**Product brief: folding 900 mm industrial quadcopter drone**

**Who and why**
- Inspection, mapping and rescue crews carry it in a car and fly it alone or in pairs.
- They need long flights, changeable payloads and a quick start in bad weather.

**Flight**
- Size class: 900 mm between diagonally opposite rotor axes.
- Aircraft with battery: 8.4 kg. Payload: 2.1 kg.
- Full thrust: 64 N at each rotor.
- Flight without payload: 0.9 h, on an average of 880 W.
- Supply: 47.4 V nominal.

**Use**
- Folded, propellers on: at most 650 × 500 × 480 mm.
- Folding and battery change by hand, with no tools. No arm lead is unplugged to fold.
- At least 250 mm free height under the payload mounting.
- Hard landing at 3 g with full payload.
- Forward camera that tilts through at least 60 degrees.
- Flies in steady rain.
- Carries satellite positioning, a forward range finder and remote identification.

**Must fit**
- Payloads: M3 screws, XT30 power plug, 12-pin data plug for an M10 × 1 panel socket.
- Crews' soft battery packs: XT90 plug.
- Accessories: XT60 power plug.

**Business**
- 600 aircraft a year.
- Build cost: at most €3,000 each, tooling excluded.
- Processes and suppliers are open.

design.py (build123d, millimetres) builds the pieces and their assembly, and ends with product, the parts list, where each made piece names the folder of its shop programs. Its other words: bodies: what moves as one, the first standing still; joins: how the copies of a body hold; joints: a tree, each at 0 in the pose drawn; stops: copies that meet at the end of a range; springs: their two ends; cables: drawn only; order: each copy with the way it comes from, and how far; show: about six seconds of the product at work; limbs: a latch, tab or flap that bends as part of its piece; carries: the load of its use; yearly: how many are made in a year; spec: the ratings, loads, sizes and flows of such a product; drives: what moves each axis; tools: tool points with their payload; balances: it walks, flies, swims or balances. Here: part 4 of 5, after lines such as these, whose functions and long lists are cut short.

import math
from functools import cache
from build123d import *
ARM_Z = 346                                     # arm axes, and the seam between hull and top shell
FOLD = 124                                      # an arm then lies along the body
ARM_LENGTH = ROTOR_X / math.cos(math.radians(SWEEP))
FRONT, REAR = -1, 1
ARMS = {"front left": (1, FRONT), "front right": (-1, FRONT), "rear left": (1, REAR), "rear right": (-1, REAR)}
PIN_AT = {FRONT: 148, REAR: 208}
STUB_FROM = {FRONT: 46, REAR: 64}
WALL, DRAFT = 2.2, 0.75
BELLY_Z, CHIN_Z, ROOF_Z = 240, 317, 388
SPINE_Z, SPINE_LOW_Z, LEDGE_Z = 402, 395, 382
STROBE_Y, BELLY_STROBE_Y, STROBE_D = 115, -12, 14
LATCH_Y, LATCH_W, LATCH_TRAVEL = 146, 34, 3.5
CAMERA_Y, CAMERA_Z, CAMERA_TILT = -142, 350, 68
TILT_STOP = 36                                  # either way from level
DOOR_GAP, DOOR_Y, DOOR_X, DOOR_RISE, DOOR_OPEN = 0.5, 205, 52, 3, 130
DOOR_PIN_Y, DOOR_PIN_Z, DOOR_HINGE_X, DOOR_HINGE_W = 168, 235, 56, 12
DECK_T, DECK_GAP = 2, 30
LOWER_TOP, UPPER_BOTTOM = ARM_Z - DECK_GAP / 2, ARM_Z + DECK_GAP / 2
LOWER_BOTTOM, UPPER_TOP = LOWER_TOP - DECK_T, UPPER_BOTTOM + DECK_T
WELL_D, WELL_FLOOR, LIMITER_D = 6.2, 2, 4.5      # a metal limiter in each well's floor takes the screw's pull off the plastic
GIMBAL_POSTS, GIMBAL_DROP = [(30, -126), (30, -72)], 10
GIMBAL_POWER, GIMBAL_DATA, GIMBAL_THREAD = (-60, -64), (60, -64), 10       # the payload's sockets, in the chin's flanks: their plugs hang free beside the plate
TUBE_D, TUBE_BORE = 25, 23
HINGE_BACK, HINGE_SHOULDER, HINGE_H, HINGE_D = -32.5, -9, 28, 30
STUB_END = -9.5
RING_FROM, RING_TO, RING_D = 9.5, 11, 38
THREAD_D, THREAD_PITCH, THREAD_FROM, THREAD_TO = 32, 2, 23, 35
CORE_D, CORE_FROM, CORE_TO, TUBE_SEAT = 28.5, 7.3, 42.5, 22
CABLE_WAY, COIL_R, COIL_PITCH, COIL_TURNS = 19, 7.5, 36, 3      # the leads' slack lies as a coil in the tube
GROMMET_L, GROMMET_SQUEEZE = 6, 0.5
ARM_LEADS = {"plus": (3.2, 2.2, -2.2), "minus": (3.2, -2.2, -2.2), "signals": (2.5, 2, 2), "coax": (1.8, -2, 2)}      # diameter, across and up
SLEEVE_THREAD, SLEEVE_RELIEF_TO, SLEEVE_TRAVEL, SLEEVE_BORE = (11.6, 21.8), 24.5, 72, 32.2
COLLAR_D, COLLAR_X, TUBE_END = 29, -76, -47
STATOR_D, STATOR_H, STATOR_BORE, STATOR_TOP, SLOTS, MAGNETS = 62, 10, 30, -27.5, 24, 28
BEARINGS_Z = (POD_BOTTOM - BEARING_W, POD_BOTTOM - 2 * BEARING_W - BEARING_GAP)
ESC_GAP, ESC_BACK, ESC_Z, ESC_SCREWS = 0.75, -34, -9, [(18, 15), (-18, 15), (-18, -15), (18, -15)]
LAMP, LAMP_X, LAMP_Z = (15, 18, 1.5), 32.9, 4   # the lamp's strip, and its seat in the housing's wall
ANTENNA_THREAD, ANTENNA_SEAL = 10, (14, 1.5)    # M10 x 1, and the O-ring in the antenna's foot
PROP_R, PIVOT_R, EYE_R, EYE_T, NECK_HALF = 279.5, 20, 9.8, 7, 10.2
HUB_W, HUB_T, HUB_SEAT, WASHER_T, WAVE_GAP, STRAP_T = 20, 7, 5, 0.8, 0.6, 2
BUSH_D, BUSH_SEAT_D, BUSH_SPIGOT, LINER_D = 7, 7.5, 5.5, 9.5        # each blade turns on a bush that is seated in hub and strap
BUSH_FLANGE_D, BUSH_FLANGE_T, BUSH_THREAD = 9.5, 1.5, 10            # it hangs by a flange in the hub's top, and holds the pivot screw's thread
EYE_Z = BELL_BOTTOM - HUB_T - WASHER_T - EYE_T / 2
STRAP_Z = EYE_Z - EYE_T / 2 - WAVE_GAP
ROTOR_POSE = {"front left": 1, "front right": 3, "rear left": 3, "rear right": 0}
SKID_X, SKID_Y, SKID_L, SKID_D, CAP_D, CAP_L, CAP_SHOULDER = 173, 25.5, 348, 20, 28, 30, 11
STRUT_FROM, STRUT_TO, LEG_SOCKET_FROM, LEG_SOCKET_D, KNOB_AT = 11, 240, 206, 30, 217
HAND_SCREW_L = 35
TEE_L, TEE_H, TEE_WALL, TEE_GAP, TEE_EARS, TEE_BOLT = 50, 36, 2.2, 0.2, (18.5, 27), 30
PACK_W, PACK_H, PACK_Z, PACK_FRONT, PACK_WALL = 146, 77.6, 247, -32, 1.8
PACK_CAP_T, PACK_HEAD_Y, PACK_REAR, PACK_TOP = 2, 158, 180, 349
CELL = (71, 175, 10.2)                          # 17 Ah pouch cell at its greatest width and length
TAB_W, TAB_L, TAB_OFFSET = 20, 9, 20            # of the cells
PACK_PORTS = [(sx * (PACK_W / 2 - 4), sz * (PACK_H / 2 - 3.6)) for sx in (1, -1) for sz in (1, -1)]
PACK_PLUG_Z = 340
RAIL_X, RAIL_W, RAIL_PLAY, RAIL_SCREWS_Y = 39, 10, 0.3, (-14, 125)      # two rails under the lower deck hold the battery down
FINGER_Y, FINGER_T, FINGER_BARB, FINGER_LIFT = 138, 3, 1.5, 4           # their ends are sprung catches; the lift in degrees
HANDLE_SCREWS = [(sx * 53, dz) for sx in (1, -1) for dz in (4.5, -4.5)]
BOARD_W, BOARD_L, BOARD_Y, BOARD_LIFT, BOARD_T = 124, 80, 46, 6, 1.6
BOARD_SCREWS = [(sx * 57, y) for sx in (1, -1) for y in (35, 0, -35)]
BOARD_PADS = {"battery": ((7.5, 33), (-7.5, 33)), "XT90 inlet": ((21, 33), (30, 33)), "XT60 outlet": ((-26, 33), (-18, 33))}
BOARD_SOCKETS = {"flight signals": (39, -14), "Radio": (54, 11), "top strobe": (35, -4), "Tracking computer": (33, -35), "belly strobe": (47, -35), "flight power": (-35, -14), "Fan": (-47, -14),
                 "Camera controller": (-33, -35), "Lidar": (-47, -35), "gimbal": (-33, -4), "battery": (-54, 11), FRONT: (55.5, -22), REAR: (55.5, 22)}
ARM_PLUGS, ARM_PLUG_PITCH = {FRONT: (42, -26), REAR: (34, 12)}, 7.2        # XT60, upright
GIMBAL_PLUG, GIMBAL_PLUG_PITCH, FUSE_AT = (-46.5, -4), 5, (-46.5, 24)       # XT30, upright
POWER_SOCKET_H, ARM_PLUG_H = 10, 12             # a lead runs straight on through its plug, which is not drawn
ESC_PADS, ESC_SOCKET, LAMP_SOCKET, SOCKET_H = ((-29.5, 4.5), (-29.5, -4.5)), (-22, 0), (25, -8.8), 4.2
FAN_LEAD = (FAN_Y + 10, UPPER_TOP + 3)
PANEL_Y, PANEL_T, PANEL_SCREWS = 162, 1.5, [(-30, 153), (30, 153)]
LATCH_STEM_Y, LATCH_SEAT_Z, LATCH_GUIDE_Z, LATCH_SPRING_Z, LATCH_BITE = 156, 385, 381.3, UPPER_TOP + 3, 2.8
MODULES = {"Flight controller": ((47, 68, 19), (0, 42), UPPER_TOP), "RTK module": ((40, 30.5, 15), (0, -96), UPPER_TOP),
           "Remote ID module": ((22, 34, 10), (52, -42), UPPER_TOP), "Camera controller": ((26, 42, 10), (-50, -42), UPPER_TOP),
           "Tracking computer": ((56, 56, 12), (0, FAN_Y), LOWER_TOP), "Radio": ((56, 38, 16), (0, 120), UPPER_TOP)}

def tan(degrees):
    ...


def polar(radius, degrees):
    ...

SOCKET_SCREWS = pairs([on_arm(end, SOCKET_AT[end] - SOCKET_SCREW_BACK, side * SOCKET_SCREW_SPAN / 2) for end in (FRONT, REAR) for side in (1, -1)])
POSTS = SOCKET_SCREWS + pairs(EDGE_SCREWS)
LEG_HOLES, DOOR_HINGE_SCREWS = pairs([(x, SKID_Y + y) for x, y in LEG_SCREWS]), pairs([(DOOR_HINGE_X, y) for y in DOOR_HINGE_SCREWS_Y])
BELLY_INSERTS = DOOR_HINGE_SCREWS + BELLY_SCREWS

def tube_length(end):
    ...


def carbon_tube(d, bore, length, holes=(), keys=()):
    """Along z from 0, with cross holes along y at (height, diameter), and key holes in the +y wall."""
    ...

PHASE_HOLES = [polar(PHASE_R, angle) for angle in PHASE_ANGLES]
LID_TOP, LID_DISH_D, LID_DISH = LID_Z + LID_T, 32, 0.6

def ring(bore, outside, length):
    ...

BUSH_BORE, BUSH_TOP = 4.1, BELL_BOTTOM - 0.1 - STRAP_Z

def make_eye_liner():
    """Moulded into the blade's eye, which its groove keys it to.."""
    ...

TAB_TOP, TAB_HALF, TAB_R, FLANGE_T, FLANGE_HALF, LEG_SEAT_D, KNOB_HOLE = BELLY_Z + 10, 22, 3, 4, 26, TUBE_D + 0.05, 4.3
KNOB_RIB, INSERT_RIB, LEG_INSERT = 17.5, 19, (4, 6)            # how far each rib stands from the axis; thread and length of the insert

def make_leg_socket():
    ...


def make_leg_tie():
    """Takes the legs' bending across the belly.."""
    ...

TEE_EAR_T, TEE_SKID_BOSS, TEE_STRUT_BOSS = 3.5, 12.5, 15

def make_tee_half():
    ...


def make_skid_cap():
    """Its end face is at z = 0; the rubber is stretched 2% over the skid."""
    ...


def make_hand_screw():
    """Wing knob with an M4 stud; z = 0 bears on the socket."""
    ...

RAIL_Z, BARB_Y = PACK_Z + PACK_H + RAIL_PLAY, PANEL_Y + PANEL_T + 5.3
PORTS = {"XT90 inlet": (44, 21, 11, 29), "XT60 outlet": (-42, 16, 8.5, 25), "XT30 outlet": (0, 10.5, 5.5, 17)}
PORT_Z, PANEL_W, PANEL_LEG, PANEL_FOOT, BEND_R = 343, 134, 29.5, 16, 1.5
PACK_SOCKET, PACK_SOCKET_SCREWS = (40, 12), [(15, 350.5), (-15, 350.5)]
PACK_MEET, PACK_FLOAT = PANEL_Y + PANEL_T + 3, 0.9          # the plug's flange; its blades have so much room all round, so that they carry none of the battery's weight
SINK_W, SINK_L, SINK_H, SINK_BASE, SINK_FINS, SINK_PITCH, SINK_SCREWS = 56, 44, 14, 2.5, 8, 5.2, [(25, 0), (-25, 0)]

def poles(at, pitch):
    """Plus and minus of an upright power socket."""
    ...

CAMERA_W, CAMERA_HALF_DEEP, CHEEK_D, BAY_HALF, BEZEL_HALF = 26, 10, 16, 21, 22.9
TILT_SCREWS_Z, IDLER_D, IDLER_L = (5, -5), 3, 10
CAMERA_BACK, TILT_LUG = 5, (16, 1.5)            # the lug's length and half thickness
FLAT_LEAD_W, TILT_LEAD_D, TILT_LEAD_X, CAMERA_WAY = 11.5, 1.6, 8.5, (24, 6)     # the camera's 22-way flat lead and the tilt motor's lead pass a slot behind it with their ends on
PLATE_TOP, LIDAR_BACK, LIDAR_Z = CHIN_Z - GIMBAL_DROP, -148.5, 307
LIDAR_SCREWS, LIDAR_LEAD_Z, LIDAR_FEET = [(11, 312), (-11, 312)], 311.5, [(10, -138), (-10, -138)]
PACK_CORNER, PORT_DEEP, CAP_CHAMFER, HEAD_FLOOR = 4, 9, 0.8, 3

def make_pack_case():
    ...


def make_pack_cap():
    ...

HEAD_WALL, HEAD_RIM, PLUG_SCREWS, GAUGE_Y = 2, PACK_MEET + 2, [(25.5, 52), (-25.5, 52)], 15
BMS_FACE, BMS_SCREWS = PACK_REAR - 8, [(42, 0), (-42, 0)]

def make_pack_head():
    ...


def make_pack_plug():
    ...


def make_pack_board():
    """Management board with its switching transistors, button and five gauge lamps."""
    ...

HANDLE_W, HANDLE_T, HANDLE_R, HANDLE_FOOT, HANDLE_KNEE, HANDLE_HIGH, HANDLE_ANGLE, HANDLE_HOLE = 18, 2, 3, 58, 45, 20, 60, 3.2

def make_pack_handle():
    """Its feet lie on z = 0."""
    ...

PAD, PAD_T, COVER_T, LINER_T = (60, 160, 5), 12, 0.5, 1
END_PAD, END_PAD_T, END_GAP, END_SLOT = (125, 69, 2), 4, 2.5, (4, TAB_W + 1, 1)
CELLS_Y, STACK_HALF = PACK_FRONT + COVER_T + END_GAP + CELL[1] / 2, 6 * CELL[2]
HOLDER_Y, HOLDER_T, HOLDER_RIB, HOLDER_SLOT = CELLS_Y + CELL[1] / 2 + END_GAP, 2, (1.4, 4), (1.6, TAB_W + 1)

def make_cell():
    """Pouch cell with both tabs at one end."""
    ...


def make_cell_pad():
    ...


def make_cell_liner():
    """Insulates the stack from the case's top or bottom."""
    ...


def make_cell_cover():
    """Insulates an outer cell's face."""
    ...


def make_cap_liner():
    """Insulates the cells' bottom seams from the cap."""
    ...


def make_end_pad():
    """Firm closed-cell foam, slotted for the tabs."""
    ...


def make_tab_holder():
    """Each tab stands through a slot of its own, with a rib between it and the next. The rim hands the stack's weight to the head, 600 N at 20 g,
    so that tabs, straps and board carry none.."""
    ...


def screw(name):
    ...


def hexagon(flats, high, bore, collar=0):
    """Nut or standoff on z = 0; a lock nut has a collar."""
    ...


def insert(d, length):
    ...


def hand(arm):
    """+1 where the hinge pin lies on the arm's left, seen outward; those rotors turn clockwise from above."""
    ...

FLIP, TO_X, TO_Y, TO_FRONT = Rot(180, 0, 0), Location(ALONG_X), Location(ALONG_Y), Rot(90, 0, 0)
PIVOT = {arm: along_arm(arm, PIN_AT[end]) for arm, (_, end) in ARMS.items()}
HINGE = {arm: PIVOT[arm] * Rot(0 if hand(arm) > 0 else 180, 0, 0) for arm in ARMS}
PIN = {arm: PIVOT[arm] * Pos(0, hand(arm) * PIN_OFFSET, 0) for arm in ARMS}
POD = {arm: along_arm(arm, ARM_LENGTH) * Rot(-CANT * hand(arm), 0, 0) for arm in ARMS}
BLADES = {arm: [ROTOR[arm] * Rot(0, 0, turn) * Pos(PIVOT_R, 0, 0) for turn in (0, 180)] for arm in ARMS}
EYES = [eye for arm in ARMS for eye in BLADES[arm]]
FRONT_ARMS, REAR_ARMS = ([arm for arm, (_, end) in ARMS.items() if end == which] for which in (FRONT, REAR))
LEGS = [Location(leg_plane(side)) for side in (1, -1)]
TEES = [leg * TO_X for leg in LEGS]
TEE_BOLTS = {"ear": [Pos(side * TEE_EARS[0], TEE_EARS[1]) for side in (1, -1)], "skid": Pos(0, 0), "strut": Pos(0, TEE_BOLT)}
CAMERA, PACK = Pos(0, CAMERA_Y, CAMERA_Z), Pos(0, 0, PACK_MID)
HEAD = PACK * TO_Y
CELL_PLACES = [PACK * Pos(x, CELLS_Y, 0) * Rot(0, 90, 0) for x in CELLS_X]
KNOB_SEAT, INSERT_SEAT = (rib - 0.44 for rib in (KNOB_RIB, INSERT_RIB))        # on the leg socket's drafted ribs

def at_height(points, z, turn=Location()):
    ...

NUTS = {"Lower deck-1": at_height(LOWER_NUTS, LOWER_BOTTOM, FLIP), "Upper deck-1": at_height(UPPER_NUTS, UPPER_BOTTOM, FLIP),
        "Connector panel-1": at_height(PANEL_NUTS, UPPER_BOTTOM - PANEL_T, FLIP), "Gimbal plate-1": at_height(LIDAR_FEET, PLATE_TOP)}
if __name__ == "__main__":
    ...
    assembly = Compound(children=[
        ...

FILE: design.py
        *[eye * Pos(0, 0, EYE_Z) * make_eye_liner() for eye in EYES],  # Eye liner
        *[eye * Pos(0, 0, EYE_Z + EYE_T / 2) * ring(BUSH_D + 0.2, 18, WASHER_T) for eye in EYES],  # Thrust washer
        *[eye * Pos(0, 0, STRAP_Z + 0.05) * ring(BUSH_D + 0.4, 14, 0.5) for eye in EYES],  # Wave washer
        *[eye * Pos(0, 0, STRAP_Z - STRAP_T) * FLIP * screw("ISO7380 M4x16") for eye in EYES],  # Pivot screw

        *[leg * make_leg_socket() for leg in LEGS],  # Leg socket
        Pos(0, 0, BELLY_Z + WALL) * make_leg_tie(),  # Leg tie-1
        *[at * screw("ISO7380 M3x10") for at in at_height(LEG_HOLES, BELLY_Z - FLANGE_T, FLIP)],  # Leg screw
        *[leg * Pos(KNOB_SEAT, 0, KNOB_AT) * TO_X * make_hand_screw() for leg in LEGS],  # Hand screw
        *[leg * Pos(-INSERT_SEAT, 0, KNOB_AT) * TO_X * FLIP * insert(*LEG_INSERT) for leg in LEGS],  # Leg insert
        *[leg * Pos(0, 0, STRUT_FROM) * Rot(0, 0, 90) * carbon_tube(TUBE_D, TUBE_BORE, STRUT_TO - STRUT_FROM, [(TEE_BOLT - STRUT_FROM, 3.2), (KNOB_AT - STRUT_FROM, 4.2)]) for leg in LEGS],  # Strut
        *[leg * TO_FRONT * Rot(0, 0, 90) * Pos(0, 0, 4 - SKID_L / 2) * carbon_tube(SKID_D, SKID_D - 2, SKID_L - 8, [(SKID_L / 2 - 4, 3.2)]) for leg in LEGS],  # Skid
        *[leg * Rot(turn, 0, 0) * Pos(0, 0, -SKID_L / 2) * make_skid_cap() for leg in LEGS for turn in (90, -90)],  # Skid cap
        *[tee * Rot(0, turn, 0) * make_tee_half() for tee in TEES for turn in (0, 180)],  # Tee half
        *[tee * at * Pos(0, 0, TEE_EAR_T) * screw("ISO7380 M3x12") for tee in TEES for at in TEE_BOLTS["ear"]],  # Ear bolt
        *[tee * TEE_BOLTS["skid"] * Pos(0, 0, TEE_SKID_BOSS) * screw("ISO7380 M3x30") for tee in TEES],  # Skid bolt
        *[tee * TEE_BOLTS["strut"] * Pos(0, 0, TEE_STRUT_BOSS) * screw("ISO7380 M3x35") for tee in TEES],  # Strut bolt
        *[tee * at * FLIP * Pos(0, 0, seat) * hexagon(5.5, 2.4, 3, 1.6) for tee in TEES for at, seat in zip((*TEE_BOLTS["ear"], TEE_BOLTS["skid"], TEE_BOLTS["strut"]), (TEE_EAR_T, TEE_EAR_T, TEE_SKID_BOSS, TEE_STRUT_BOSS))],  # Tee nut

        PACK * make_pack_case(),  # Battery case-1
        HEAD * Pos(0, 0, PACK_FRONT - PACK_CAP_T) * make_pack_cap(),  # Battery cap-1
        HEAD * make_pack_head(),  # Battery head-1
        *[HEAD * at * screw("ISO7380 M3x10") for at in at_height(PACK_PORTS, PACK_FRONT - PACK_CAP_T, FLIP) + at_height(PACK_PORTS, PACK_HEAD_Y + HEAD_FLOOR)],  # Case screw
        *[HEAD * at * ring(3.2, LIMITER_D, HEAD_FLOOR) for at in at_height(PACK_PORTS, PACK_HEAD_Y)],  # Head limiter
        *[at * make_cell() for at in CELL_PLACES],  # Cell
        *[PACK * Pos(0, CELLS_Y, 0) * Rot(0, turn, 0) * Pos(0, 0, STACK_HALF + COVER_T) * make_cell_pad() for turn in (90, -90)],  # Cell pad
        *[PACK * Pos(0, CELLS_Y, 0) * Rot(0, turn, 0) * Pos(0, 0, STACK_HALF) * make_cell_cover() for turn in (90, -90)],  # Cell cover
        *[PACK * Pos(0, CELLS_Y, 0) * Rot(0, turn, 0) * Pos(0, 0, CELL[0] / 2) * make_cell_liner() for turn in (0, 180)],  # Cell liner
        HEAD * Pos(0, 0, PACK_FRONT) * make_cap_liner(),  # Cap liner-1

        *[HEAD * Pos(0, 0, y) * make_end_pad() for y in (PACK_FRONT + COVER_T, HOLDER_Y - END_PAD_T)],  # End pad
        HEAD * Pos(0, 0, HOLDER_Y) * make_tab_holder(),  # Tab holder-1
        HEAD * make_pack_plug(),  # Battery plug-1
        HEAD * make_pack_board(),  # Management board-1
        *[HEAD * at * screw("TAPPING 2.2x6.5") for at in at_height(PLUG_SCREWS, PACK_MEET, FLIP) + at_height(BMS_SCREWS, BMS_FACE - 1.6, FLIP)],  # Head screw
        HEAD * Pos(0, 0, PACK_REAR) * make_pack_handle(),  # Battery handle-1
        *[HEAD * at * screw("TAPPING 2.9x9.5") for at in at_height(HANDLE_SCREWS, PACK_REAR + HANDLE_T)],  # Handle screw
    ])


# ======== Product
def copies(name, first=1, last=None):
    return [f"{name}-{k}" for k in range(first, (last or first) + 1)]


def of(arm, name, count=1):
    """That arm's copies of a piece that every arm has count of."""
    k = list(ARMS).index(arm)
    return copies(name, k * count + 1, (k + 1) * count)


def own(arm, front, rear):
    """That arm's copy of a piece that differs between front and rear."""
    return f"{front if arm in FRONT_ARMS else rear}-{list(ARMS).index(arm) % 2 + 1}"


def blades(arm):
    k = [other for other in ARMS if hand(other) == hand(arm)].index(arm)
    return copies("Clockwise blade" if hand(arm) > 0 else "Anticlockwise blade", 2 * k + 1, 2 * k + 2)


def point(place, *at):
    return [round(v, 3) for v in (place * Pos(*at)).position]


def way(place, *along):
    return [round(v, 5) for v in (place * Pos(*along)).position - place.position]


def put(names, origin=None, travel=40, **more):
    return {"put": [names] if isinstance(names, str) else names, **({"from": list(origin), "travel": travel} if origin else {}), **more}


def each(names, origin, travel=40):
    """Copies that touch each other go in one by one."""
    return [put(name, origin, travel) for name in names]


def group(name, steps, origin, travel, **more):
    return [{"group": name, "steps": steps}, put("@" + name, origin, travel, **more)]


def made(folder, material, finish, **more):
    return {"folder": folder, "material": material, "finish": finish, **more}


def bought(name, finish, grams, material=None, **more):
    return {"bought": name, "finish": finish, "grams": grams, **({"material": material} if material else {}), **more}


def thread(d, pitch, start, end, male=False):
    return {"male": male, "d": d, "pitch": pitch, "from": list(start), "to": list(end)}


def module_piece(name, title, grams, finish="dark grey paint"):
    high = MODULES[name][0][2]
    taps = [thread(3, 0.5, (*at, high), (*at, high - 5)) for at in SINK_SCREWS if name == "Tracking computer"]
    return bought(title, finish, grams, "aluminium 6061-T6", threads=taps)


def carbon(title, d, length):
    return bought(f"carbon fibre tube {d} x {d - 2}, {title}", "#26282b plastic", round(math.pi * (d - 1) * length * 0.00155), "carbon fibre")


ALU, BLACK, SHELL, BRIGHT = "aluminium 6061-T6", "#1b1c1e anodised", "#232427 plastic", "aluminium"
ANTENNA_STUD = [thread(ANTENNA_THREAD, 1, (0, 0, 0), (0, 0, -8), True)]
# Screws in metal that have no lock nut, but for the legs' hand screws, have a nylon patch on their thread: no liquid threadlocker touches the plastics. Not drawn
SCREWS = {"ISO7380 M3x5": ["Rail screw"],
          "ISO7380 M3x6": ["Fork screw", "Module screw", "Panel screw", "Bracket screw", "Gimbal screw", "Controller screw", "Belly screw"],
          "ISO7380 M3x8": ["Post screw", "Saddle screw", "Guide screw", "Bezel screw", "Motor screw", "Sink screw", "Chin screw"],
          "ISO7380 M3x10": ["Shell screw", "Hull screw", "Door hinge screw", "Leg screw", "Hub screw", "Case screw"],
          "ISO7380 M3x12": ["Board screw", "Ear bolt"], "ISO7380 M3x14": ["Fan screw"], "ISO7380 M3x25": ["Cap screw"], "ISO7380 M3x30": ["Skid bolt"], "ISO7380 M3x35": ["Strut bolt"],
          "ISO7380 M2.5x4": ["Socket screw"], "ISO7380 M2.5x6": ["Port screw"], "ISO7380 M2.5x8": ["Outlet screw"], "ISO7380 M4x10": ["Shaft screw"], "ISO7380 M4x16": ["Pivot screw"],
          "ISO4762 M2x4": ["Tilt screw"], "ISO4762 M2x5": ["Lidar screw"], "ISO4762 M3x10": ["Collar screw"], "ISO10642 M2x8": ["Lid screw"], "ISO4026 M3x4": ["Key screw"],
          "TAPPING 2.2x6.5": ["Catch screw", "Head screw"], "TAPPING 2.9x9.5": ["Handle screw"],
          "ISO10511 M3": ["Tee nut"], "ISO10511 M4": ["Pin nut"], "ISO4032 M2.5": ["Port nut", "Outlet nut"], "ISO4035 M10x1": ["Antenna nut", "Socket nut"]}

PIECES = {
    "Hull": made("hull", "PA6-GF30", SHELL),
    "Top shell": made("top_shell", "PC-ABS", SHELL),
    "Door": made("door", "PC-ABS", SHELL),
    "Side plug": made("side_plug", "rubber EPDM", "black rubber"),
    "Door hinge": made("door_hinge", ALU, BLACK),
    "Door catch": made("door_catch", "aluminium 5052-H32", BRIGHT),
    "Notch seal": made("notch_seal", "rubber EPDM", "black rubber"),
    "Latch": made("latch", "PA12", SHELL),
    "Latch guide": made("latch_guide", "PA12", SHELL),
    "Latch spring": made("latch_spring", "stainless steel 304", "stainless steel"),
    "Lower deck": made("lower_deck", ALU, BLACK),
    "Upper deck": made("upper_deck", ALU, BLACK),
    "Root saddle": made("root_saddle", ALU, BRIGHT),
    "Root cap": made("root_cap", ALU, BRIGHT),
    "Battery rail": made("battery_rail", "acetal (POM)", SHELL),
    "Centre board": made("centre_board", "FR4", "green plastic"),
    "Heat sink": made("heat_sink", "aluminium 6063-T6", BRIGHT),
    "Air box": made("air_box", "PA12", SHELL),          # bedded in silicone on the heat sink and in the chin
    "Duct seal": made("duct_seal", "foam", "grey foam"),
    "Plug seal": made("plug_seal", "foam", "grey foam"),
    "Connector panel": made("connector_panel", "aluminium 5052-H32", BLACK),
    "Camera bezel": made("camera_bezel", "PC-ABS", "#141416 plastic"),
    "Camera grommet": made("camera_grommet", "rubber EPDM", "black rubber"),
    "Camera housing": made("camera_housing", "PA12", SHELL),
    "Gimbal plate": made("gimbal_plate", ALU, BLACK),
    "Lidar bracket": made("lidar_bracket", "aluminium 5052-H32", BLACK),
    "Front stub": made("front_stub", "aluminium 6063-T6", BLACK),
    "Rear stub": made("rear_stub", "aluminium 6063-T6", BLACK),
    "Stub collar": made("stub_collar", "rubber EPDM", "black rubber"),
    "Stub grommet": made("stub_grommet", "rubber EPDM", "black rubber"),
    "Tube grommet": made("tube_grommet", "rubber EPDM", "black rubber"),
    "Hinge fork": made("hinge_fork", ALU, BLACK),
    "Hinge knuckle": made("hinge_knuckle", ALU, BLACK, threads=[thread(THREAD_D, THREAD_PITCH, (THREAD_FROM, 0, 0), (THREAD_TO, 0, 0), True)]),
    "Hinge pin": made("hinge_pin", "stainless steel 303", "stainless steel"),
    "Lock sleeve": made("lock_sleeve", ALU, BLACK, threads=[thread(THREAD_D, THREAD_PITCH, *((0, 0, z) for z in SLEEVE_THREAD))]),
    "Pod housing": made("pod_housing", ALU, BLACK),
    "Pod lid": made("pod_lid", ALU, BLACK),
    "Lid gasket": made("lid_gasket", "rubber EPDM", "black rubber"),
    "Red lens": made("lens", "PC", "#f0222c plastic"),
    "Green lens": made("lens", "PC", "#3fe03a plastic"),
    "Motor controller": made("motor_controller", "FR4", "green plastic"),
    "Motor base": made("motor_base", ALU, BRIGHT),
    "Outer spacer": made("outer_spacer", ALU, BRIGHT),
    "Inner spacer": made("inner_spacer", ALU, BRIGHT),
    "Motor shaft": made("motor_shaft", "stainless steel 303", "stainless steel"),
    "Shaft cap": made("shaft_cap", ALU, BRIGHT),
    "Rotor bell": made("rotor_bell", ALU, BRIGHT),
    "Propeller hub": made("prop_hub", ALU, BLACK),
    "Propeller strap": made("prop_strap", ALU, BLACK),
    "Clockwise blade": made("blade_cw", "PA6-GF30", "#37393c plastic"),
    "Anticlockwise blade": made("blade_ccw", "PA6-GF30", "#37393c plastic"),
    "Blade bush": made("blade_bush", "stainless steel 303", "stainless steel", threads=[thread(4, 0.7, (0, 0, BUSH_TOP), (0, 0, BUSH_TOP - BUSH_THREAD))]),
    "Eye liner": made("eye_liner", "brass C360", "brass"),
    "Leg socket": made("leg_socket", "PA6-GF30", SHELL),
    "Leg tie": made("leg_tie", "aluminium 7075-T6", BLACK),
    "Tee half": made("tee_half", "PA6-GF30", SHELL),
    "Skid cap": made("skid_cap", "rubber EPDM", "black rubber"),
    "Battery case": made("pack_case", "aluminium 6063-T6", BLACK),
    "Battery cap": made("pack_cap", "aluminium 5052-H32", BLACK),
    "Battery head": made("pack_head", "PC-ABS V0", SHELL),
    "Battery handle": made("pack_handle", "aluminium 5052-H32", BLACK),
    "Cell pad": made("cell_pad", "foam", "grey foam"),
    "Cell liner": made("cell_liner", "PET", "white plastic"),
    "Cell cover": made("cell_cover", "PET", "white plastic"),
    "Cap liner": made("cap_liner", "PET", "white plastic"),
    "End pad": made("end_pad", "foam", "grey foam"),
    "Tab holder": made("tab_holder", "PA6-GF30 V0", "black plastic"),

    "Front tube": carbon(f"{tube_length(FRONT)} long, with an insulating glass ply, drilled for two keys", TUBE_D, tube_length(FRONT)),
    "Rear tube": carbon(f"{tube_length(REAR)} long, with an insulating glass ply, drilled for two keys", TUBE_D, tube_length(REAR)),
    "Strut": carbon(f"{STRUT_TO - STRUT_FROM} long, cross-drilled", TUBE_D, STRUT_TO - STRUT_FROM),
    "Skid": carbon(f"{SKID_L - 8} long, cross-drilled", SKID_D, SKID_L - 8),
    "Stator": bought("frameless brushless motor 6210, 130 rpm/V, 48 V 1100 W", "copper", 135, "copper"),
    "Magnet ring": bought("frameless brushless motor 6210, 130 rpm/V, 48 V 1100 W", "#1b1c1e paint", 55, "mild steel S235"),
    "Tilt stator": bought("gimbal motor 1503 with angle sensor, 12 V 2 W", BLACK, 4, threads=[thread(2, 0.4, (BAY_HALF, 0, z), (BAY_HALF - 3, 0, z)) for z in TILT_SCREWS_Z]),
    "Tilt rotor": bought("gimbal motor 1503 with angle sensor, 12 V 2 W", "dark grey paint", 3),
    "Camera": bought("4K camera module 19 x 19 with 122 degree lens, 5 V 1.5 W", "chrome", 12),
    "Lidar": bought("lidar range finder, 12 m, I2C, 5 V 0.4 W", "#141416 plastic", 6, threads=[thread(2, 0.4, (x, LIDAR_BACK, z), (x, LIDAR_BACK - 5, z)) for x, z in LIDAR_SCREWS]),
    "Strobe": bought("LED strobe lamp, 12 V 1 W", "clear", 3, "PC"),
    "Pod lamp": bought("red and green power LED strip with its resistors, 12 V 1.5 W", "white plastic", 1, ALU),
    "Flight controller": module_piece("Flight controller", "flight controller with two inertial units, 5 V 2.5 W", 57),
    "RTK module": module_piece("RTK module", "dual-antenna RTK receiver with compass, 5 V 1 W", 23),
    "Remote ID module": module_piece("Remote ID module", "remote identification module, 5 V 0.3 W", 10),
    "Camera controller": module_piece("Camera controller", "camera control module with tilt motor driver, 12 V 3 W", 18),
    "Tracking computer": module_piece("Tracking computer", "tracking computer 10 TOPS, 12 V 8 W", 60),
    "Radio": module_piece("Radio", "2.4 and 5.8 GHz radio air unit, 12 V 6 W", 70),
    "Fan": bought("fan 40 x 40 x 10, 12 V 1.2 W, IP55", "black plastic", 14),
    "GNSS antenna": bought("helical GNSS antenna, M10 x 1 stud", "#1b1c1e plastic", 20, threads=ANTENNA_STUD),
    "Radio antenna": bought("dual-band radio antenna, M10 x 1 stud", "#1b1c1e plastic", 14, threads=ANTENNA_STUD),
    "Cell": bought("lithium pouch cell 3.95 V 17 Ah", "aluminium", 255),
    "Management board": bought("12S battery management board 100 A with protection, thermistor, switch and gauge", "green plastic", 45),
    "Battery plug": bought("floating blade power connector 100 A with CAN pair and presence pin, plug", "black plastic", 16),        # bedded in silicone in the head, as the head is on the case
    "Battery socket": bought("floating blade power connector 100 A with CAN pair and presence pin, socket", "black plastic", 16,
                             threads=[thread(2.5, 0.45, (x, PANEL_Y + PANEL_T, z), (x, PACK_MEET - 0.4, z)) for x, z in PACK_SOCKET_SCREWS]),
    "XT90 inlet": bought("XT90 panel connector", "yellow plastic", 10),
    "XT60 outlet": bought("XT60 panel connector", "yellow plastic", 6),
    "XT30 outlet": bought("XT30 panel connector", "black plastic", 3),
    "Gimbal socket": bought("12-pin push-pull panel socket M10 x 1, IP67", "#1b1c1e anodised", 5, ALU, threads=[thread(GIMBAL_THREAD, 1, (0, 0, 0), (0, 0, -9), True)]),
    "Hand screw": bought(f"wing screw M4 x {HAND_SCREW_L}", "black plastic", 6, "stainless steel 304", threads=[thread(4, 0.7, (0, 0, 0), (0, 0, -HAND_SCREW_L), True)]),
    "Deck post": bought("hexagon standoff M3 x 30", BLACK, 1.3, ALU, threads=[thread(3, 0.5, (0, 0, 0), (0, 0, DECK_GAP))]),
    "Gimbal post": bought("hexagon standoff M3 x 10", BLACK, 0.5, ALU, threads=[thread(3, 0.5, (0, 0, 0), (0, 0, GIMBAL_DROP))]),
    "Gap pad": bought("self-adhesive thermal gap pad 22 x 7 x 7, 3 W/mK", "grey rubber", 2.6, "silicone"),
    "Lead grommet": bought("rubber grommet for an 8 mm hole, 4.5 bore", "black rubber", 0.2, "rubber EPDM"),     # filled with silicone once its lead is in
    "Board spacer": bought("nylon spacer 3.2 x 6 x 6", "white plastic", 0.2, "PA6"),
    "Shell limiter": bought("knurled compression limiter 3.2 x 4.5 x 2", "brass", 0.13, "brass C360"),
    "Head limiter": bought("knurled compression limiter 3.2 x 4.5 x 3", "brass", 0.2, "brass C360"),
    "Chin washer": bought("large washer ISO 7093, 3.2 x 9 x 0.8", "stainless steel", 0.35, "stainless steel 304"),
    "Hinge spring": bought("disc spring 10 x 5.2 x 0.5, 0.75 free, 330 N as fitted", "stainless steel", 0.2, "stainless spring steel 301", flexible=True),      # drawn flat
    "Thrust washer": bought("PTFE thrust washer 7.2 x 18 x 0.8", "black plastic", 0.4, "PTFE"),
    "Wave washer": bought("wave spring washer 7.4 x 14, 1.5 free, 60 N/mm", "stainless steel", 0.2, "stainless spring steel 301", flexible=True),      # drawn flat
    "Sleeve ring": {"bought": "ORING 29.5x1.5"},
    "Antenna seal": {"bought": "ORING 14x1.5"},
    "Bearing outer ring": {"bought": "BEARING 6800"},
    "Bearing inner ring": {"bought": "BEARING 6800"},
    "Belly insert": {"bought": "INSERT M3x5"},
    "Rail insert": {"bought": "INSERT M3x4"},
    "Leg insert": {"bought": "INSERT M4x6"},
    "Clinch nut": {"bought": "CLINCH M3"},
    "Door pin": {"bought": "ISO2338 3x20"},
    "Idler pin": {"bought": "ISO2338 3x10"},
    "Saddle dowel": {"bought": "ISO2338 3x6"},
    "Motor dowel": {"bought": "ISO2338 3x6"},
    **{name: {"bought": size, "finish": "blackened steel", "material": "stainless steel 304"} for size, names in SCREWS.items() for name in names},
}

X, Y, Z = (1, 0, 0), (0, 1, 0), (0, 0, 1)
RIGHT, AHEAD, BELOW = (-1, 0, 0), (0, -1, 0), (0, 0, -1)
UNSCREWED = 360 * SLEEVE_TRAVEL // THREAD_PITCH     # the sleeve is off its thread after five turns, and from there it only slides along the tube
BODIES, JOINS, JOINTS, STOPS, DRIVES, ARM_ORDER, PROPELLER_ORDER = {"frame": ["Hull-1"]}, [], [], [], [], [], []

for arm in ARMS:
    one = lambda name: of(arm, name)[0]
    tube, stub_copy, lens = own(arm, "Front tube", "Rear tube"), own(arm, "Front stub", "Rear stub"), own(arm, "Red lens", "Green lens")
    antenna, outer, inner = own(arm, "GNSS antenna", "Radio antenna"), of(arm, "Bearing outer ring", 2), of(arm, "Bearing inner ring", 2)
    out, up, down = way(PIVOT[arm], *X), way(POD[arm], *Z), way(POD[arm], *BELOW)
    swivels = [f"{arm} blade {k}" for k in (1, 2)]
    keys, dowels, bushes, liners = (of(arm, name, 2) for name in ("Key screw", "Motor dowel", "Blade bush", "Eye liner"))

    BODIES[f"{arm} arm"] = [tube, lens, antenna, *outer, *keys, *dowels, *of(arm, "Gap pad", 2), *of(arm, "Collar screw", 2), *of(arm, "Lid screw", 4), *of(arm, "Controller screw", 4), *of(arm, "Motor screw", 4),
                            *map(one, ("Hinge knuckle", "Hinge spring", "Sleeve ring", "Tube grommet", "Pod housing", "Pod lid", "Lid gasket", "Pod lamp", "Antenna seal", "Antenna nut")),
                            *map(one, ("Motor controller", "Motor base", "Stator", "Outer spacer"))]
    BODIES[f"{arm} sleeve"] = [one("Lock sleeve")]
    BODIES[f"{arm} rotor"] = [*inner, *map(one, ("Motor shaft", "Inner spacer", "Shaft cap", "Shaft screw", "Rotor bell", "Magnet ring", "Propeller hub", "Propeller strap")), *of(arm, "Hub screw", 4),
                              *(copy for name in ("Blade bush", "Thrust washer", "Wave washer", "Pivot screw") for copy in of(arm, name, 2))]
    BODIES.update({name: [blade, liner] for name, blade, liner in zip(swivels, blades(arm), liners)})

    JOINS += [[tube, one("Hinge knuckle"), "glue"], [tube, one("Pod housing"), "clamp"], [lens, one("Pod housing"), "glue"], [one("Stator"), one("Motor base"), "glue"],
              [one("Magnet ring"), one("Rotor bell"), "glue"], [one("Motor shaft"), one("Rotor bell"), "press"], [one("Stub collar"), stub_copy, "press"],
              [one("Stub grommet"), stub_copy, "press"], [one("Tube grommet"), tube, "press"], *([pad, one("Pod housing"), "glue"] for pad in of(arm, "Gap pad", 2)),
              [stub_copy, one("Hinge fork"), "glue"], [one("Pod lamp"), one("Pod housing"), "glue"], *([pin, one("Motor base"), "press"] for pin in dowels),
              *([bush, one("Propeller hub"), "press"] for bush in bushes), *([blade, liner, "overmould"] for blade, liner in zip(blades(arm), liners))]

    JOINTS += [{"name": f"{arm} fold", "type": "hinge", "on": "frame", "moves": f"{arm} arm", "at": point(PIN[arm], 0, 0, 0), "axis": [0, 0, hand(arm)], "range": [0, FOLD],
                "holds_by": [one("Lock sleeve"), one("Hinge fork")], "after": {f"{arm} lock": UNSCREWED, f"{arm} rotor": hand(arm) * ROTOR_POSE[arm], swivels[0]: 90, swivels[1]: -90}},
               {"name": f"{arm} lock", "type": "screw", "on": f"{arm} arm", "moves": f"{arm} sleeve", "at": point(PIVOT[arm], RING_TO, 0, 0), "axis": out,
                "pitch": THREAD_PITCH, "range": [0, UNSCREWED], "comes_out": True},
               {"name": f"{arm} rotor", "type": "hinge", "on": f"{arm} arm", "moves": f"{arm} rotor", "at": point(POD[arm], 0, 0, BEARINGS_Z[0]), "axis": down if hand(arm) > 0 else up}]
    STOPS += [{"joint": f"{arm} fold", "at": at, "between": [one("Hinge knuckle"), one("Hinge fork")]} for at in (0, FOLD)]
    STOPS += [{"joint": f"{arm} lock", "at": 0, "between": [one("Lock sleeve"), one("Hinge fork")]}]
    for name, eye, blade, washer in zip(swivels, BLADES[arm], blades(arm), of(arm, "Wave washer", 2)):
        JOINTS.append({"name": name, "type": "hinge", "on": f"{arm} rotor", "moves": name, "at": point(eye, 0, 0, EYE_Z), "axis": up, "range": [-90, 90], "holds_by": [washer, blade]})
        STOPS += [{"joint": name, "at": at, "between": [blade, one("Propeller hub")]} for at in (-90, 90)]
    # 0.073 N m/A: 16 A for good, 25 A at full thrust; 130 rpm/V at 47.4 V
    DRIVES.append({"joint": f"{arm} rotor", "by": [one("Stator"), one("Magnet ring")], "rated": 1.2, "peak": 1.8, "speed": 6160 * 6})

    bell = [put(one("Rotor bell")), put(one("Motor shaft"), down), put(one("Magnet ring"), up)]
    motor = [put(one("Motor base")), put(dowels, up, 10), put([outer[1], inner[1]], up), put(one("Outer spacer"), up), put(one("Inner spacer"), up), put([outer[0], inner[0]], up),
             put(one("Stator"), down), *group(f"{arm} bell", bell, down, 50), put(one("Shaft cap"), up), put(one("Shaft screw"), up)]
    pod = [put(one("Pod housing")), *group(f"{arm} motor", motor, down, 30), put(of(arm, "Motor screw", 4), up, 50), put(of(arm, "Gap pad", 2), up)]
    lid = [put(one("Pod lid")), *group(f"{arm} antenna", [put(antenna), put(one("Antenna seal"), down, 15)], up, 20), put(one("Antenna nut"), down)]
    boom = [put(one("Hinge knuckle")), put(one("Sleeve ring"), out, 30), put(tube, out), put(keys[0], up, 10), put(one("Tube grommet"), out, 15), put(one("Hinge spring"), way(HINGE[arm], *Z), 10)]
    steps = [put(stub_copy), put(one("Stub grommet"), way(PIVOT[arm], *RIGHT), 15), put(one("Stub collar"), out, 90), put(one("Hinge fork"), out),
             put(of(arm, "Fork screw", 4)[:2], Z, 15), put(of(arm, "Fork screw", 4)[2:], BELOW, 15),
             *group(f"{arm} tube", boom, out, 50), put(one("Hinge pin"), Z), put(one("Pin nut"), BELOW, 15), put(one("Lock sleeve"), out, 220),
             *group(f"{arm} pod", pod, out, 40), put(keys[1], up, 10), put(of(arm, "Collar screw", 2), way(POD[arm], *AHEAD), 20),
             put(one("Motor controller"), up), put(of(arm, "Controller screw", 4), up), put(one("Pod lamp"), up, 25), put(lens, out, 15),
             put(one("Lid gasket"), up, 10), *group(f"{arm} lid", lid, up, 30), put(of(arm, "Lid screw", 4), up)]
    ARM_ORDER += group(f"{arm} arm", steps, Z, 150)             # whole and wired; its two plugs go into the centre board
    moulded = [step for name, blade, liner in zip(swivels, blades(arm), liners) for step in group(name, [put(liner), put(blade, down, 20)], down, 40)]
    steps = [put(one("Propeller hub")), put(bushes, up), put(of(arm, "Thrust washer", 2), down), *moulded,
             put(of(arm, "Wave washer", 2), down), put(one("Propeller strap"), down), put(of(arm, "Pivot screw", 2), down)]
    PROPELLER_ORDER += [*group(f"{arm} propeller", steps, down, 20), put(of(arm, "Hub screw", 4), down)]       # built and balanced on the bench, hub down

BODIES["camera"] = ["Camera housing-1", "Camera-1", "Tilt rotor-1", "Idler pin-1"]
BODIES["door"] = ["Door-1", "Door catch-1", *copies("Catch screw", 1, 2), *copies("Notch seal", 1, 2)]
BODIES["latch"] = ["Latch-1"]
BODIES["battery"] = ["Battery case-1", "Battery cap-1", "Battery head-1", "Battery plug-1", "Management board-1", "Battery handle-1", *copies("Case screw", 1, 8), *copies("Head limiter", 1, 4),
                     *copies("Cell", 1, 12), *copies("Cell pad", 1, 2), *copies("Cell liner", 1, 2), *copies("Cell cover", 1, 2), "Cap liner-1", *copies("End pad", 1, 2), "Tab holder-1",
                     *copies("Head screw", 1, 4), *copies("Handle screw", 1, 4)]
CATCHES = {"left battery catch": "Battery rail-1", "right battery catch": "Battery rail-2"}
JOINTS += [{"name": "camera tilt", "type": "hinge", "on": "frame", "moves": "camera", "at": [0, CAMERA_Y, CAMERA_Z], "axis": X, "range": [-TILT_STOP, TILT_STOP]},
           {"name": "latch", "type": "slide", "on": "frame", "moves": "latch", "at": [0, LATCH_STEM_Y, LATCH_GUIDE_Z], "axis": BELOW, "range": [0, LATCH_TRAVEL]},
           {"name": "door", "type": "hinge", "on": "frame", "moves": "door", "at": [0, DOOR_PIN_Y, DOOR_PIN_Z], "axis": RIGHT, "range": [0, DOOR_OPEN],
            "after": {"latch": LATCH_TRAVEL}, "holds_by": ["Latch-1", "Door catch-1"]},
           {"name": "battery", "type": "slide", "on": "frame", "moves": "battery", "at": [0, CELLS_Y, PACK_Z], "axis": Y, "range": [0, 215],
            "after": {"latch": LATCH_TRAVEL, "door": DOOR_OPEN, **dict.fromkeys(CATCHES, FINGER_LIFT)}, "comes_out": True, "holds_by": ["Battery rail-1", "Battery head-1"]}]
LIMBS = [{"name": name, "of": rail, "box": [[-RAIL_W, FINGER_Y, RAIL_Z - 3], [RAIL_W, BARB_Y + 10, LOWER_BOTTOM]], "at": [0, FINGER_Y, RAIL_Z + FINGER_T / 2], "axis": X, "range": [0, FINGER_LIFT]}
         for name, rail in CATCHES.items()]
STOPS += [{"joint": "latch", "at": 0, "between": ["Latch-1", "Top shell-1"]}, {"joint": "latch", "at": LATCH_TRAVEL, "between": ["Latch-1", "Upper deck-1"]},
          {"joint": "door", "at": 0, "between": ["Door-1", "Top shell-1"]}, {"joint": "door", "at": DOOR_OPEN, "between": ["Door-1", "Door hinge-1"]},
          {"joint": "battery", "at": 0, "between": ["Battery cap-1", "Hull-1"]},
          *({"joint": "camera tilt", "at": at, "between": ["Camera housing-1", "Camera bezel-1"]} for at in (-TILT_STOP, TILT_STOP))]
DRIVES.append({"joint": "camera tilt", "by": ["Tilt stator-1", "Tilt rotor-1"], "rated": 0.006, "peak": 0.015, "speed": 300})
TOP_LIMITERS, HULL_LIMITERS = copies("Shell limiter", 1, len(POSTS)), copies("Shell limiter", len(POSTS) + 1, len(POSTS) + len(SOCKET_SCREWS))
# The inserts are knurled and set with heat; what is "glued" in the battery, on its socket, on the upper deck and under the controllers is held by adhesive tape
JOINS += [*([insert, "Hull-1", "press"] for insert in copies("Belly insert", 1, len(BELLY_INSERTS))), ["Side plug-1", "Hull-1", "press"], ["Side plug-2", "Hull-1", "press"],
          ["Camera grommet-1", "Camera bezel-1", "press"], ["Lead grommet-1", "Hull-1", "press"], *([seal, "Door-1", "press"] for seal in copies("Notch seal", 1, 2)),
          ["Strobe-1", "Top shell-1", "glue"], ["Strobe-2", "Hull-1", "glue"], ["Door pin-1", "Door hinge-1", "press"], ["Door pin-2", "Door hinge-2", "press"],
          ["Idler pin-1", "Camera housing-1", "glue"], ["Tilt rotor-1", "Camera housing-1", "glue"], ["Camera-1", "Camera housing-1", "glue"],
          *([limiter, "Top shell-1", "press"] for limiter in TOP_LIMITERS), *([limiter, "Hull-1", "press"] for limiter in HULL_LIMITERS),
          *([limiter, "Battery head-1", "press"] for limiter in copies("Head limiter", 1, 4)), *([f"Saddle dowel-{k}", f"Root saddle-{2 * k}", "press"] for k in range(1, 5)),
          *([seal, "Upper deck-1", "glue"] for seal in copies("Duct seal", 1, 2)), *([f"Cell-{k}", f"Cell-{k + 1}", "glue"] for k in range(1, 12)),
          ["Cell cover-1", "Cell-12", "glue"], ["Cell cover-2", "Cell-1", "glue"], ["Cell liner-1", "Cell-6", "glue"], ["Cell liner-2", "Cell-7", "glue"],
          *([f"Cell pad-{k}", f"Cell cover-{k}", "glue"] for k in (1, 2)), ["Cap liner-1", "Battery cap-1", "glue"], ["End pad-1", "Cap liner-1", "glue"],
          ["End pad-2", "Cell-6", "glue"], ["Tab holder-1", "End pad-2", "glue"], ["Plug seal-1", "Battery socket-1", "glue"]]

NUT_SHEETS = [sheet for sheet, places in NUTS.items() for _ in places]
CLINCHED = {sheet: [f"Clinch nut-{k}" for k, owner in enumerate(NUT_SHEETS, 1) if owner == sheet] for sheet in NUTS}
JOINS += [[nut, sheet, "press"] for sheet, nuts in CLINCHED.items() for nut in nuts]
with_nuts = lambda sheet, side=BELOW: [put(sheet), put(CLINCHED[sheet], side, 10)]

RAIL_INSERTS = {rail: [f"Rail insert-{k}", f"Rail insert-{k + 2}"] for k, rail in enumerate(CATCHES.values(), 1)}
JOINS += [[copy, rail, "press"] for rail, inserts in RAIL_INSERTS.items() for copy in inserts]
RAIL_ORDER = [step for name, rail in CATCHES.items() for step in group(name, [put(rail), put(RAIL_INSERTS[rail], Z, 10)], BELOW, 15)]

SOCKET_ORDER, LEG_ORDER = [], []
for k, leg in enumerate(LEGS, 1):
    outward, inward, strut, skid = way(leg, *X), way(leg, *RIGHT), f"Strut-{k}", f"Skid-{k}"
    halves, caps = copies("Tee half", 2 * k - 1, 2 * k), copies("Skid cap", 2 * k - 1, 2 * k)
    JOINS += [[cap, skid, "press"] for cap in caps]
    steps = [put(halves[1]), put([skid, strut], outward), put(halves[0], outward), put([*copies("Ear bolt", 2 * k - 1, 2 * k), f"Skid bolt-{k}", f"Strut bolt-{k}"], outward, 45),
             put(copies("Tee nut", 4 * k - 3, 4 * k), inward, 15), put(caps[0], way(leg, *Y)), put(caps[1], way(leg, *AHEAD))]
    JOINS.append([f"Leg insert-{k}", f"Leg socket-{k}", "press"])
    SOCKET_ORDER += group(f"leg socket {k}", [put(f"Leg socket-{k}"), put(f"Leg insert-{k}", inward, 10)], BELOW, 20)
    LEG_ORDER += [*group(f"leg {k}", steps, way(leg, *BELOW), 45), put(f"Hand screw-{k}", outward, 45)]

CAMERA_ORDER = [put("Camera bezel-1"), *group("camera head", [put("Camera housing-1"), put("Camera-1", Y), put(["Tilt rotor-1", "Tilt stator-1"], X)], AHEAD, 30),
                put(copies("Tilt screw", 1, 2), X, 15), put("Idler pin-1", RIGHT, 20), put("Camera grommet-1", Y, 15)]
PANEL_ORDER = [*with_nuts("Connector panel-1"), put("Battery socket-1", Y, 25), put(copies("Socket screw", 1, 2), AHEAD, 25), put("Plug seal-1", Y, 10), put(["XT90 inlet-1", "XT60 outlet-1"], AHEAD, 25),
               put(copies("Port screw", 1, 4), Y, 15), put(copies("Port nut", 1, 4), AHEAD, 15)]
UPPER_ORDER = [*with_nuts("Upper deck-1"), put("Duct seal-1", Z, 10), put("Duct seal-2", BELOW, 10),
               put(["Flight controller-1", "RTK module-1", "Remote ID module-1", "Camera controller-1", "Radio-1", "Fan-1", "Latch guide-1"], Z),
               put([*copies("Module screw", 3, 12), *copies("Fan screw", 1, 4)], Z, 30),
               *group("connectors", PANEL_ORDER, BELOW, 20), put([*copies("Panel screw", 1, 2), *copies("Guide screw", 1, 2)], Z, 20)]
LIDAR_ORDER = [put("Lidar bracket-1"), put("Lidar-1", AHEAD), put(copies("Lidar screw", 1, 2), Y, 20)]
PLATE_ORDER = [*with_nuts("Gimbal plate-1", Z), *group("lidar", LIDAR_ORDER, AHEAD, 25), put(copies("Bracket screw", 1, 2), BELOW, 20), put(copies("Gimbal post", 1, 4), Z), put(copies("Gimbal screw", 1, 4), BELOW, 15)]
HULL_ORDER = [put("Hull-1"), put([*copies("Belly insert", 1, len(BELLY_INSERTS)), "Strobe-2", "Lead grommet-1", "XT30 outlet-1", "Gimbal socket-1"], BELOW, 20),
              put(copies("Outlet screw", 1, 2), BELOW, 15), put([*HULL_LIMITERS, *copies("Outlet nut", 1, 2), "Socket nut-1"], Z),
              put("Leg tie-1", Z, 110), *SOCKET_ORDER, put(copies("Door hinge", 1, 2), BELOW, 20), put([*copies("Leg screw", 1, 8), *copies("Door hinge screw", 1, 4), *copies("Belly screw", 1, 2)], BELOW, 15),
              *group("gimbal mount", PLATE_ORDER, BELOW, 20), put(copies("Chin washer", 1, 4), Z), put(copies("Chin screw", 1, 4), Z)]
LOWER_ORDER = [*with_nuts("Lower deck-1"), put([*copies("Root saddle", 1, 8), *copies("Deck post", 9, 14)], Z), put([*copies("Saddle screw", 1, 16), *copies("Post screw", 1, 6)], BELOW, 15),
               put(copies("Saddle dowel", 1, 4), Z, 15), *RAIL_ORDER, put(copies("Rail screw", 1, 4), Z, 15)]
CELL_ORDER = [put("Cell pad-2"), *each(["Cell cover-2", *copies("Cell", 1, 12), "Cell cover-1", "Cell pad-1"], X, 20), put("Cell liner-1", Z, 10), put("Cell liner-2", BELOW, 10),
              *each(["End pad-2", "Tab holder-1"], Y, 15)]
CAP_ORDER = [put("Battery cap-1"), *each(["Cap liner-1", "End pad-1"], Y, 10)]
HEAD_ORDER = [put("Battery head-1"), put([*copies("Head limiter", 1, 4), "Management board-1", "Battery plug-1"], AHEAD), put(copies("Head screw", 1, 4), AHEAD), put("Battery handle-1", Y), put(copies("Handle screw", 1, 4), Y, 20)]
PACK_ORDER = [put("Battery case-1"), *group("cells", CELL_ORDER, Y, 200), *group("cap", CAP_ORDER, AHEAD, 20), put(copies("Case screw", 1, 4), AHEAD, 20),
              *group("head", HEAD_ORDER, Y, 30), put(copies("Case screw", 5, 8), Y)]
ORDER = [*HULL_ORDER, *group("lower deck", LOWER_ORDER, Z, 40),
         *(step for k in range(1, len(SOCKET_SCREWS) + 1) for step in (put(f"Deck post-{k}", Z), put(f"Hull screw-{k}", BELOW, 20))),
         put(["Tracking computer-1", *copies("Board spacer", 1, len(BOARD_SCREWS))], Z), put(copies("Module screw", 1, 2), Z, 25),
         put(["Centre board-1", "Heat sink-1"], Z), put("Air box-1", Z, 50), put([*copies("Board screw", 1, len(BOARD_SCREWS)), *copies("Sink screw", 1, 2)], Z),
         *group("nose camera", CAMERA_ORDER, Z, 50), put(copies("Bezel screw", 1, 2), Z, 50), *ARM_ORDER, put(copies("Root cap", 1, 8), Z),
         *group("upper deck", UPPER_ORDER, Z, 50), put(copies("Cap screw", 1, 16), Z), put("Latch spring-1", Z, 20), put("Latch-1", Z),
         *group("top shell", [put("Top shell-1"), put("Strobe-1", Z, 15), put(TOP_LIMITERS, BELOW, 25)], Z, 60), put(copies("Shell screw", 1, len(POSTS)), Z),
         put("Side plug-1", X, 15), put("Side plug-2", RIGHT, 15), *LEG_ORDER, *PROPELLER_ORDER, *group("battery", PACK_ORDER, Y, 220),
         *group("door", [put("Door-1"), put("Door catch-1", AHEAD, 15), put([*copies("Catch screw", 1, 2), *copies("Notch seal", 1, 2)], AHEAD, 15)], Y, 45, aside={"Latch-1": [0, 0, -LATCH_TRAVEL]}),
         put("Door pin-1", X, 25), put("Door pin-2", RIGHT, 25)]

# Rails: 47.4 V from the battery (57 A, 95 A for 3 s) to the centre board; from its four 1 A converters 5 V and three times 12 V; and through a 10 A fuse to the XT60 at the tail and the XT30 in the chin.
# Each rotor motor: three 2.5 mm2 leads from its controller (25 A, 55 A peak), which takes 47.4 V on a 2.5 mm2 pair with an XT60 plug, and CAN and PWM on a signal lead, through the arm.
# A controller brakes into the battery, and lets its motor coast if the rail passes 55 V.
# Pod lamps: 12 V from their controllers. Antennas: coax through the arms, the front ones to the RTK module, the rear ones to the radio.
# 12 V leads from the centre board: radio, tracking computer, fan, both strobes, the gimbal socket, and the camera controller, which feeds the camera and drives its tilt motor.
# 5 V leads: flight controller (five-way GH plug) and lidar (four-way Pico-Clasp plug) from the centre board, where only the arms' signal leads have a four-way GH plug; RTK and remote ID modules from the flight controller.
# Data: radio to flight controller; video from the camera controller and the gimbal socket through the tracking computer to the radio; lidar, battery, gimbal and pods through the centre board.
# Fail-safe: when the link is lost in the air, the flight controller holds its place for 3 s, then climbs to the return height, flies home by satellite and lands; the pilot takes over once the link is back.
# A low battery starts the same return. Without a position fix, or with a battery that won't reach home, it comes down level where it is at 1 m/s. All four rotors run throughout.
# Stop: the motors are disarmed only on the ground, by the sticks or by themselves 2 s after touchdown. The battery's button is the main switch, for rotors at rest: it opens every rail. A soft pack on the XT90 inlet is unplugged.
def cable(d, finish, *runs):
    """A lead through the corners of each (body, corners), bent there to a good three diameters."""
    corners = [(body, Vector(at)) for body, points in runs for at in points]
    ways = [(b - a).normalized() for (_, a), (_, b) in zip(corners, corners[1:])]
    through = []
    for (body, at), came, goes in zip(corners, [ways[0], *ways], [*ways, ways[-1]]):
        reach = 3.1 * d * tan(came.get_angle(goes) / 2)
        for spot, heading in ((at - came * reach, came), (at + goes * reach, goes)) if reach > 0.5 else ((at, came),):
            through.append([body, [round(v, 2) for v in spot], [round(v, 3) for v in heading]])
    return {"d": d, "finish": finish, "through": through}


def coil(across, up):
    """Corners of a lead's slack, from where it leaves its place in the bundle to where it is back: six to a turn, as (along, across, up).
    The four leads are set together as one coil, which gives 45 mm when the fold draws it out."""
    count, near, start = 6 * COIL_TURNS, math.hypot(across, up), math.degrees(math.atan2(up, across))
    radius = lambda k: near + (COIL_R / math.cos(math.pi / 6) - near) * min(1, k / 3, (count - k) / 3)
    return [(COIL_PITCH * (k - count) / 6, *polar(radius(k), start + 60 * k)) for k in range(count + 1)]


def on_board(at, lift=0, side=1, dy=0):
    return side * at[0], BOARD_Y + at[1] + dy, LOWER_TOP + BOARD_LIFT + BOARD_T + lift


def plugged(name, rise, side=1):
    """The last two corners of a lead that comes down into a socket of the centre board."""
    return [on_board(BOARD_SOCKETS[name], SOCKET_H + rise, side), on_board(BOARD_SOCKETS[name], SOCKET_H, side)]


def module_port(name, end, x=0, out=0):
    (_, long, high), at, z = MODULES[name]
    return at[0] + x, at[1] + end * (long / 2 - 1.5 + out), z + high / 2


def module_lead(name, end, x, out):
    return [module_port(name, end, x), module_port(name, end, x, out)]


RED_WIRE, BLACK_WIRE, ESC_TOP = "red rubber", "black rubber", ESC_Z + BOARD_T
CABLES = []
for arm, (side, end) in ARMS.items():
    def arm_lead(name, finish, inside, in_pod):
        """From the fuselage through stub, hinge and tube into the pod."""
        d, across, up = ARM_LEADS[name]
        stub_run = [point(PIVOT[arm], x, across, up) for x in (STUB_FROM[end] - PIN_AT[end] - 4 * d + 0.7 * across * hand(arm), STUB_END)]
        slack = [(TUBE_END - GROMMET_L - 5 + x, y, z) for x, y, z in coil(across, up)]
        tube_run = [(PIN_AT[end] - ARM_LENGTH + RING_TO, across, up), *slack, (TUBE_END + 2, across, up), *in_pod]
        return cable(d, finish, ("frame", inside + stub_run), (f"{arm} arm", [point(POD[arm], *at) for at in tube_run]))

    x, y = ARM_PLUGS[end]
    for name, finish, pole, pad in zip(("plus", "minus"), (RED_WIRE, BLACK_WIRE), poles((side * x, y), -end * ARM_PLUG_PITCH), ESC_PADS):
        top, lean = on_board(pole, POWER_SOCKET_H + ARM_PLUG_H), side * 6 * (end == REAR)
        arch = [on_board(pole, POWER_SOCKET_H), (*top[:2], top[2] + 11), (top[0] + lean, top[1] + 22 * end, top[2] + 11), (top[0] + lean, top[1] + 22 * end, ARM_Z - 2)]
        CABLES.append(arm_lead(name, finish, arch + [(top[0], -62, ARM_Z - 2)] * (end == FRONT), [(pad[0] - 8, 0.8 * pad[1], -0.8), (*pad, ESC_TOP)]))
    inside = plugged(end, 9, side)[::-1] + [(side * 55, -56, 352) if end == FRONT else (side * 48, 88, 352)]
    CABLES.append(arm_lead("signals", "grey rubber", inside, [(ESC_SOCKET[0] - 12, 0, 6), (*ESC_SOCKET, 6), (*ESC_SOCKET, ESC_TOP + SOCKET_H)]))
    inside = ([*module_lead("RTK module", REAR, side * 6, 9), (side * 28, -73, 369), (side * 26, -78, 356), (side * 30, -93, 355)] if end == FRONT else
              [*module_lead("Radio", FRONT, side * 18, 11), (side * 30, 88, 368), (side * 30, 88, 356), (side * 43, 102, 355)])
    CABLES.append(arm_lead("coax", BLACK_WIRE, inside, [(-20, -5, 2.5), (0, 0, 1.5), (0, 0, LID_TOP - LID_DISH - 8)]))
    CABLES += [cable(3.2, BLACK_WIRE, (f"{arm} arm", [point(POD[arm], *at, ESC_Z), point(POD[arm], *at, STATOR_TOP + 2.4)])) for at in PHASE_HOLES]
    lamp = [(*LAMP_SOCKET, ESC_TOP + SOCKET_H), (*LAMP_SOCKET, LAMP_Z), (LAMP_X - LAMP[2], -3, LAMP_Z)]
    CABLES.append(cable(1.6, "grey rubber", (f"{arm} arm", [point(POD[arm], *at) for at in lamp])))
    # a braided sleeve keeps the bundle together and off the metal where it crosses the hinge
    CABLES.append(cable(9.6, "black fabric", ("frame", [point(PIVOT[arm], x, 0, 0) for x in (HINGE_BACK, STUB_END)]), (f"{arm} arm", [point(PIVOT[arm], x, 0, 0) for x in (RING_TO, TUBE_SEAT + 4)])))

for finish, pad in zip((RED_WIRE, BLACK_WIRE), BOARD_PADS["battery"]):
    CABLES.append(cable(6.3, finish, ("frame", [(pad[0], PANEL_Y - 13, PACK_PLUG_Z), (pad[0], 135, PACK_PLUG_Z), on_board(pad, 15, 1, 11), on_board(pad)])))
for name, d in (("XT90 inlet", 4.6), ("XT60 outlet", 3.2)):
    for finish, pad, shift in zip((RED_WIRE, BLACK_WIRE), BOARD_PADS[name], (-4, 4)):
        x = PORTS[name][0] + shift
        CABLES.append(cable(d, finish, ("frame", [(x, PANEL_Y - 14, PORT_Z), (x, 140, PORT_Z), (pad[0], 124, PORT_Z), on_board(pad, 9, 1, 11), on_board(pad)])))
for finish, pole, side, z in zip((RED_WIRE, BLACK_WIRE), poles(GIMBAL_PLUG, GIMBAL_PLUG_PITCH), (1, -1), (338, 341)):
    top, pin = on_board(pole, POWER_SOCKET_H), (GIMBAL_POWER[0], GIMBAL_POWER[1] + side * GIMBAL_PLUG_PITCH / 2)
    CABLES.append(cable(2.2, finish, ("frame", [top, (*top[:2], 364), (top[0] - 14, 26, 364), (top[0] - 14, 0, z), (*pin, z), (*pin, CHIN_Z + 12)])))


def payload_lead(dy, z):
    """From the 12-pin socket up through the lower deck, and across in front of the air chute."""
    x, y = GIMBAL_DATA
    return [(x, y + dy, CHIN_Z + 9), (x, y + dy, z), (40, dy - 82, z), (-28, dy - 82, z)]


CABLES += [cable(d, "grey rubber", ("frame", corners)) for d, corners in (
    (2, [(0, PANEL_Y - 13, PACK_PLUG_Z), (0, 126, PACK_PLUG_Z), (0, 108, 357), (-24, 84, 357), (-28, 68, 357), *plugged("battery", 14)]),
    (2, [*module_lead("Flight controller", REAR, -12, 9), (-27, 84, 376), (-27, 44, 376), *plugged("flight power", 16)]),
    (2.2, [*module_lead("Flight controller", REAR, 12, 9), (27, 84, 376), (27, 44, 376), *plugged("flight signals", 18)]),
    (2, [*module_lead("Radio", FRONT, 6, 9), (30, 93, 376), (56, 88, 374), *plugged("Radio", 20)]),
    (2, [*module_lead("Radio", FRONT, -6, 9), *module_lead("Flight controller", REAR, 0, 8)[::-1]]),
    (1.6, [(0, STROBE_Y, SPINE_LOW_Z - 4), (0, STROBE_Y, 384), (0, 92, 384), (27, 76, 381), (30, 48, 379), *plugged("top strobe", 14)]),
    (2, [*module_lead("Camera controller", REAR, 2, 8), (-33, -6, 367), *plugged("Camera controller", 14)]),
    (2, [*module_lead("Camera controller", REAR, -2, 13), (-36, -8, 356), (-18, 2, 352), *module_lead("Tracking computer", REAR, -18, 7.5)[::-1]]),
    (2, [*module_lead("Tracking computer", REAR, 6, 7.5), (6, 2, 357), (-6, 70, 359.5), (-29, 80, 359.5), (-33, 92, 369), (-34, 148.5, 371), *module_lead("Radio", REAR, -18, 11)[::-1]]),
    (1.6, [*module_lead("Tracking computer", REAR, 18, 7.5), (18, 2, 350), *plugged("Tracking computer", 7)]),
    (2, [*module_lead("Remote ID module", REAR, 0, 12), (26, -4, 372), *module_lead("Flight controller", FRONT, 12, 10)[::-1]]),
    (2, [*module_lead("RTK module", FRONT, 6, 9), (26, -119, 372), (26, -5, 377), *module_lead("Flight controller", FRONT, 0, 14)[::-1]]),
    (1.6, [(-20, *FAN_LEAD), (-29, *FAN_LEAD), (-29, 26, 366), *plugged("Fan", 14)]),
    (1.8, [(0, LIDAR_BACK, LIDAR_LEAD_Z), (0, -131, LIDAR_LEAD_Z), (0, -126, 324), (-24, -106, 324), (-24, -84, 324), (-52, -52, 324), (-53, -30, 335), (-53, 0, 350), *plugged("Lidar", 7)]),
    (1.4, [(0, BELLY_STROBE_Y - 7, 243.4), (0, -37, 243.4), (0, -37, 324), (52, -46, 324), (52, -28, 335), (52, 0, 350), *plugged("belly strobe", 7)]),
    (2.2, [*payload_lead(-1.5, 336), (-32, -62, 352), (-31, -10, 352), (-22, 16, 352), *plugged("gimbal", 9)]),
    (2, [*payload_lead(1.5, 338.5), (-26, -62, 356), (-25, -6, 356), (-6, 2, 352), *module_lead("Tracking computer", REAR, -6, 7.5)[::-1]]),
    (TILT_LEAD_D, [(19, CAMERA_Y + 8, CAMERA_Z), (17, CAMERA_Y + 12, CAMERA_Z), (TILT_LEAD_X, CAMERA_Y + 12, CAMERA_Z), (TILT_LEAD_X, -100, CAMERA_Z), (-22, -87, 357), (-40, -77, 357), (-42, -76, 368),
                   *module_lead("Camera controller", FRONT, 8, 6)[::-1]]),
)]
# The camera's flat lead lies in a double fold behind it, with 13 mm to spare for the tilt; under the upper deck it is folded over twice to turn sideways and back.
FOLDS = [(0, CAMERA_Y + y, CAMERA_Z + z) for y, z in ((8.5, 0), (8.5, 4), (11.5, 4), (11.5, -4), (14.5, -4), (14.5, 0))]
CABLES.append(cable(0.3, BLACK_WIRE, ("camera", [(0, CAMERA_Y + CAMERA_BACK, CAMERA_Z)]),
                    ("frame", [*FOLDS, (0, -108, CAMERA_Z), (-30, -96, 356), (-51, -78, 356), (-51, -76, 368), *module_lead("Camera controller", FRONT, -1, 6)[::-1]])))

# In the battery: flat straps join the cells in series, and the stack through the management board to the plug.
TAB_Y = CELLS_Y + CELL[1] / 2 + TAB_L
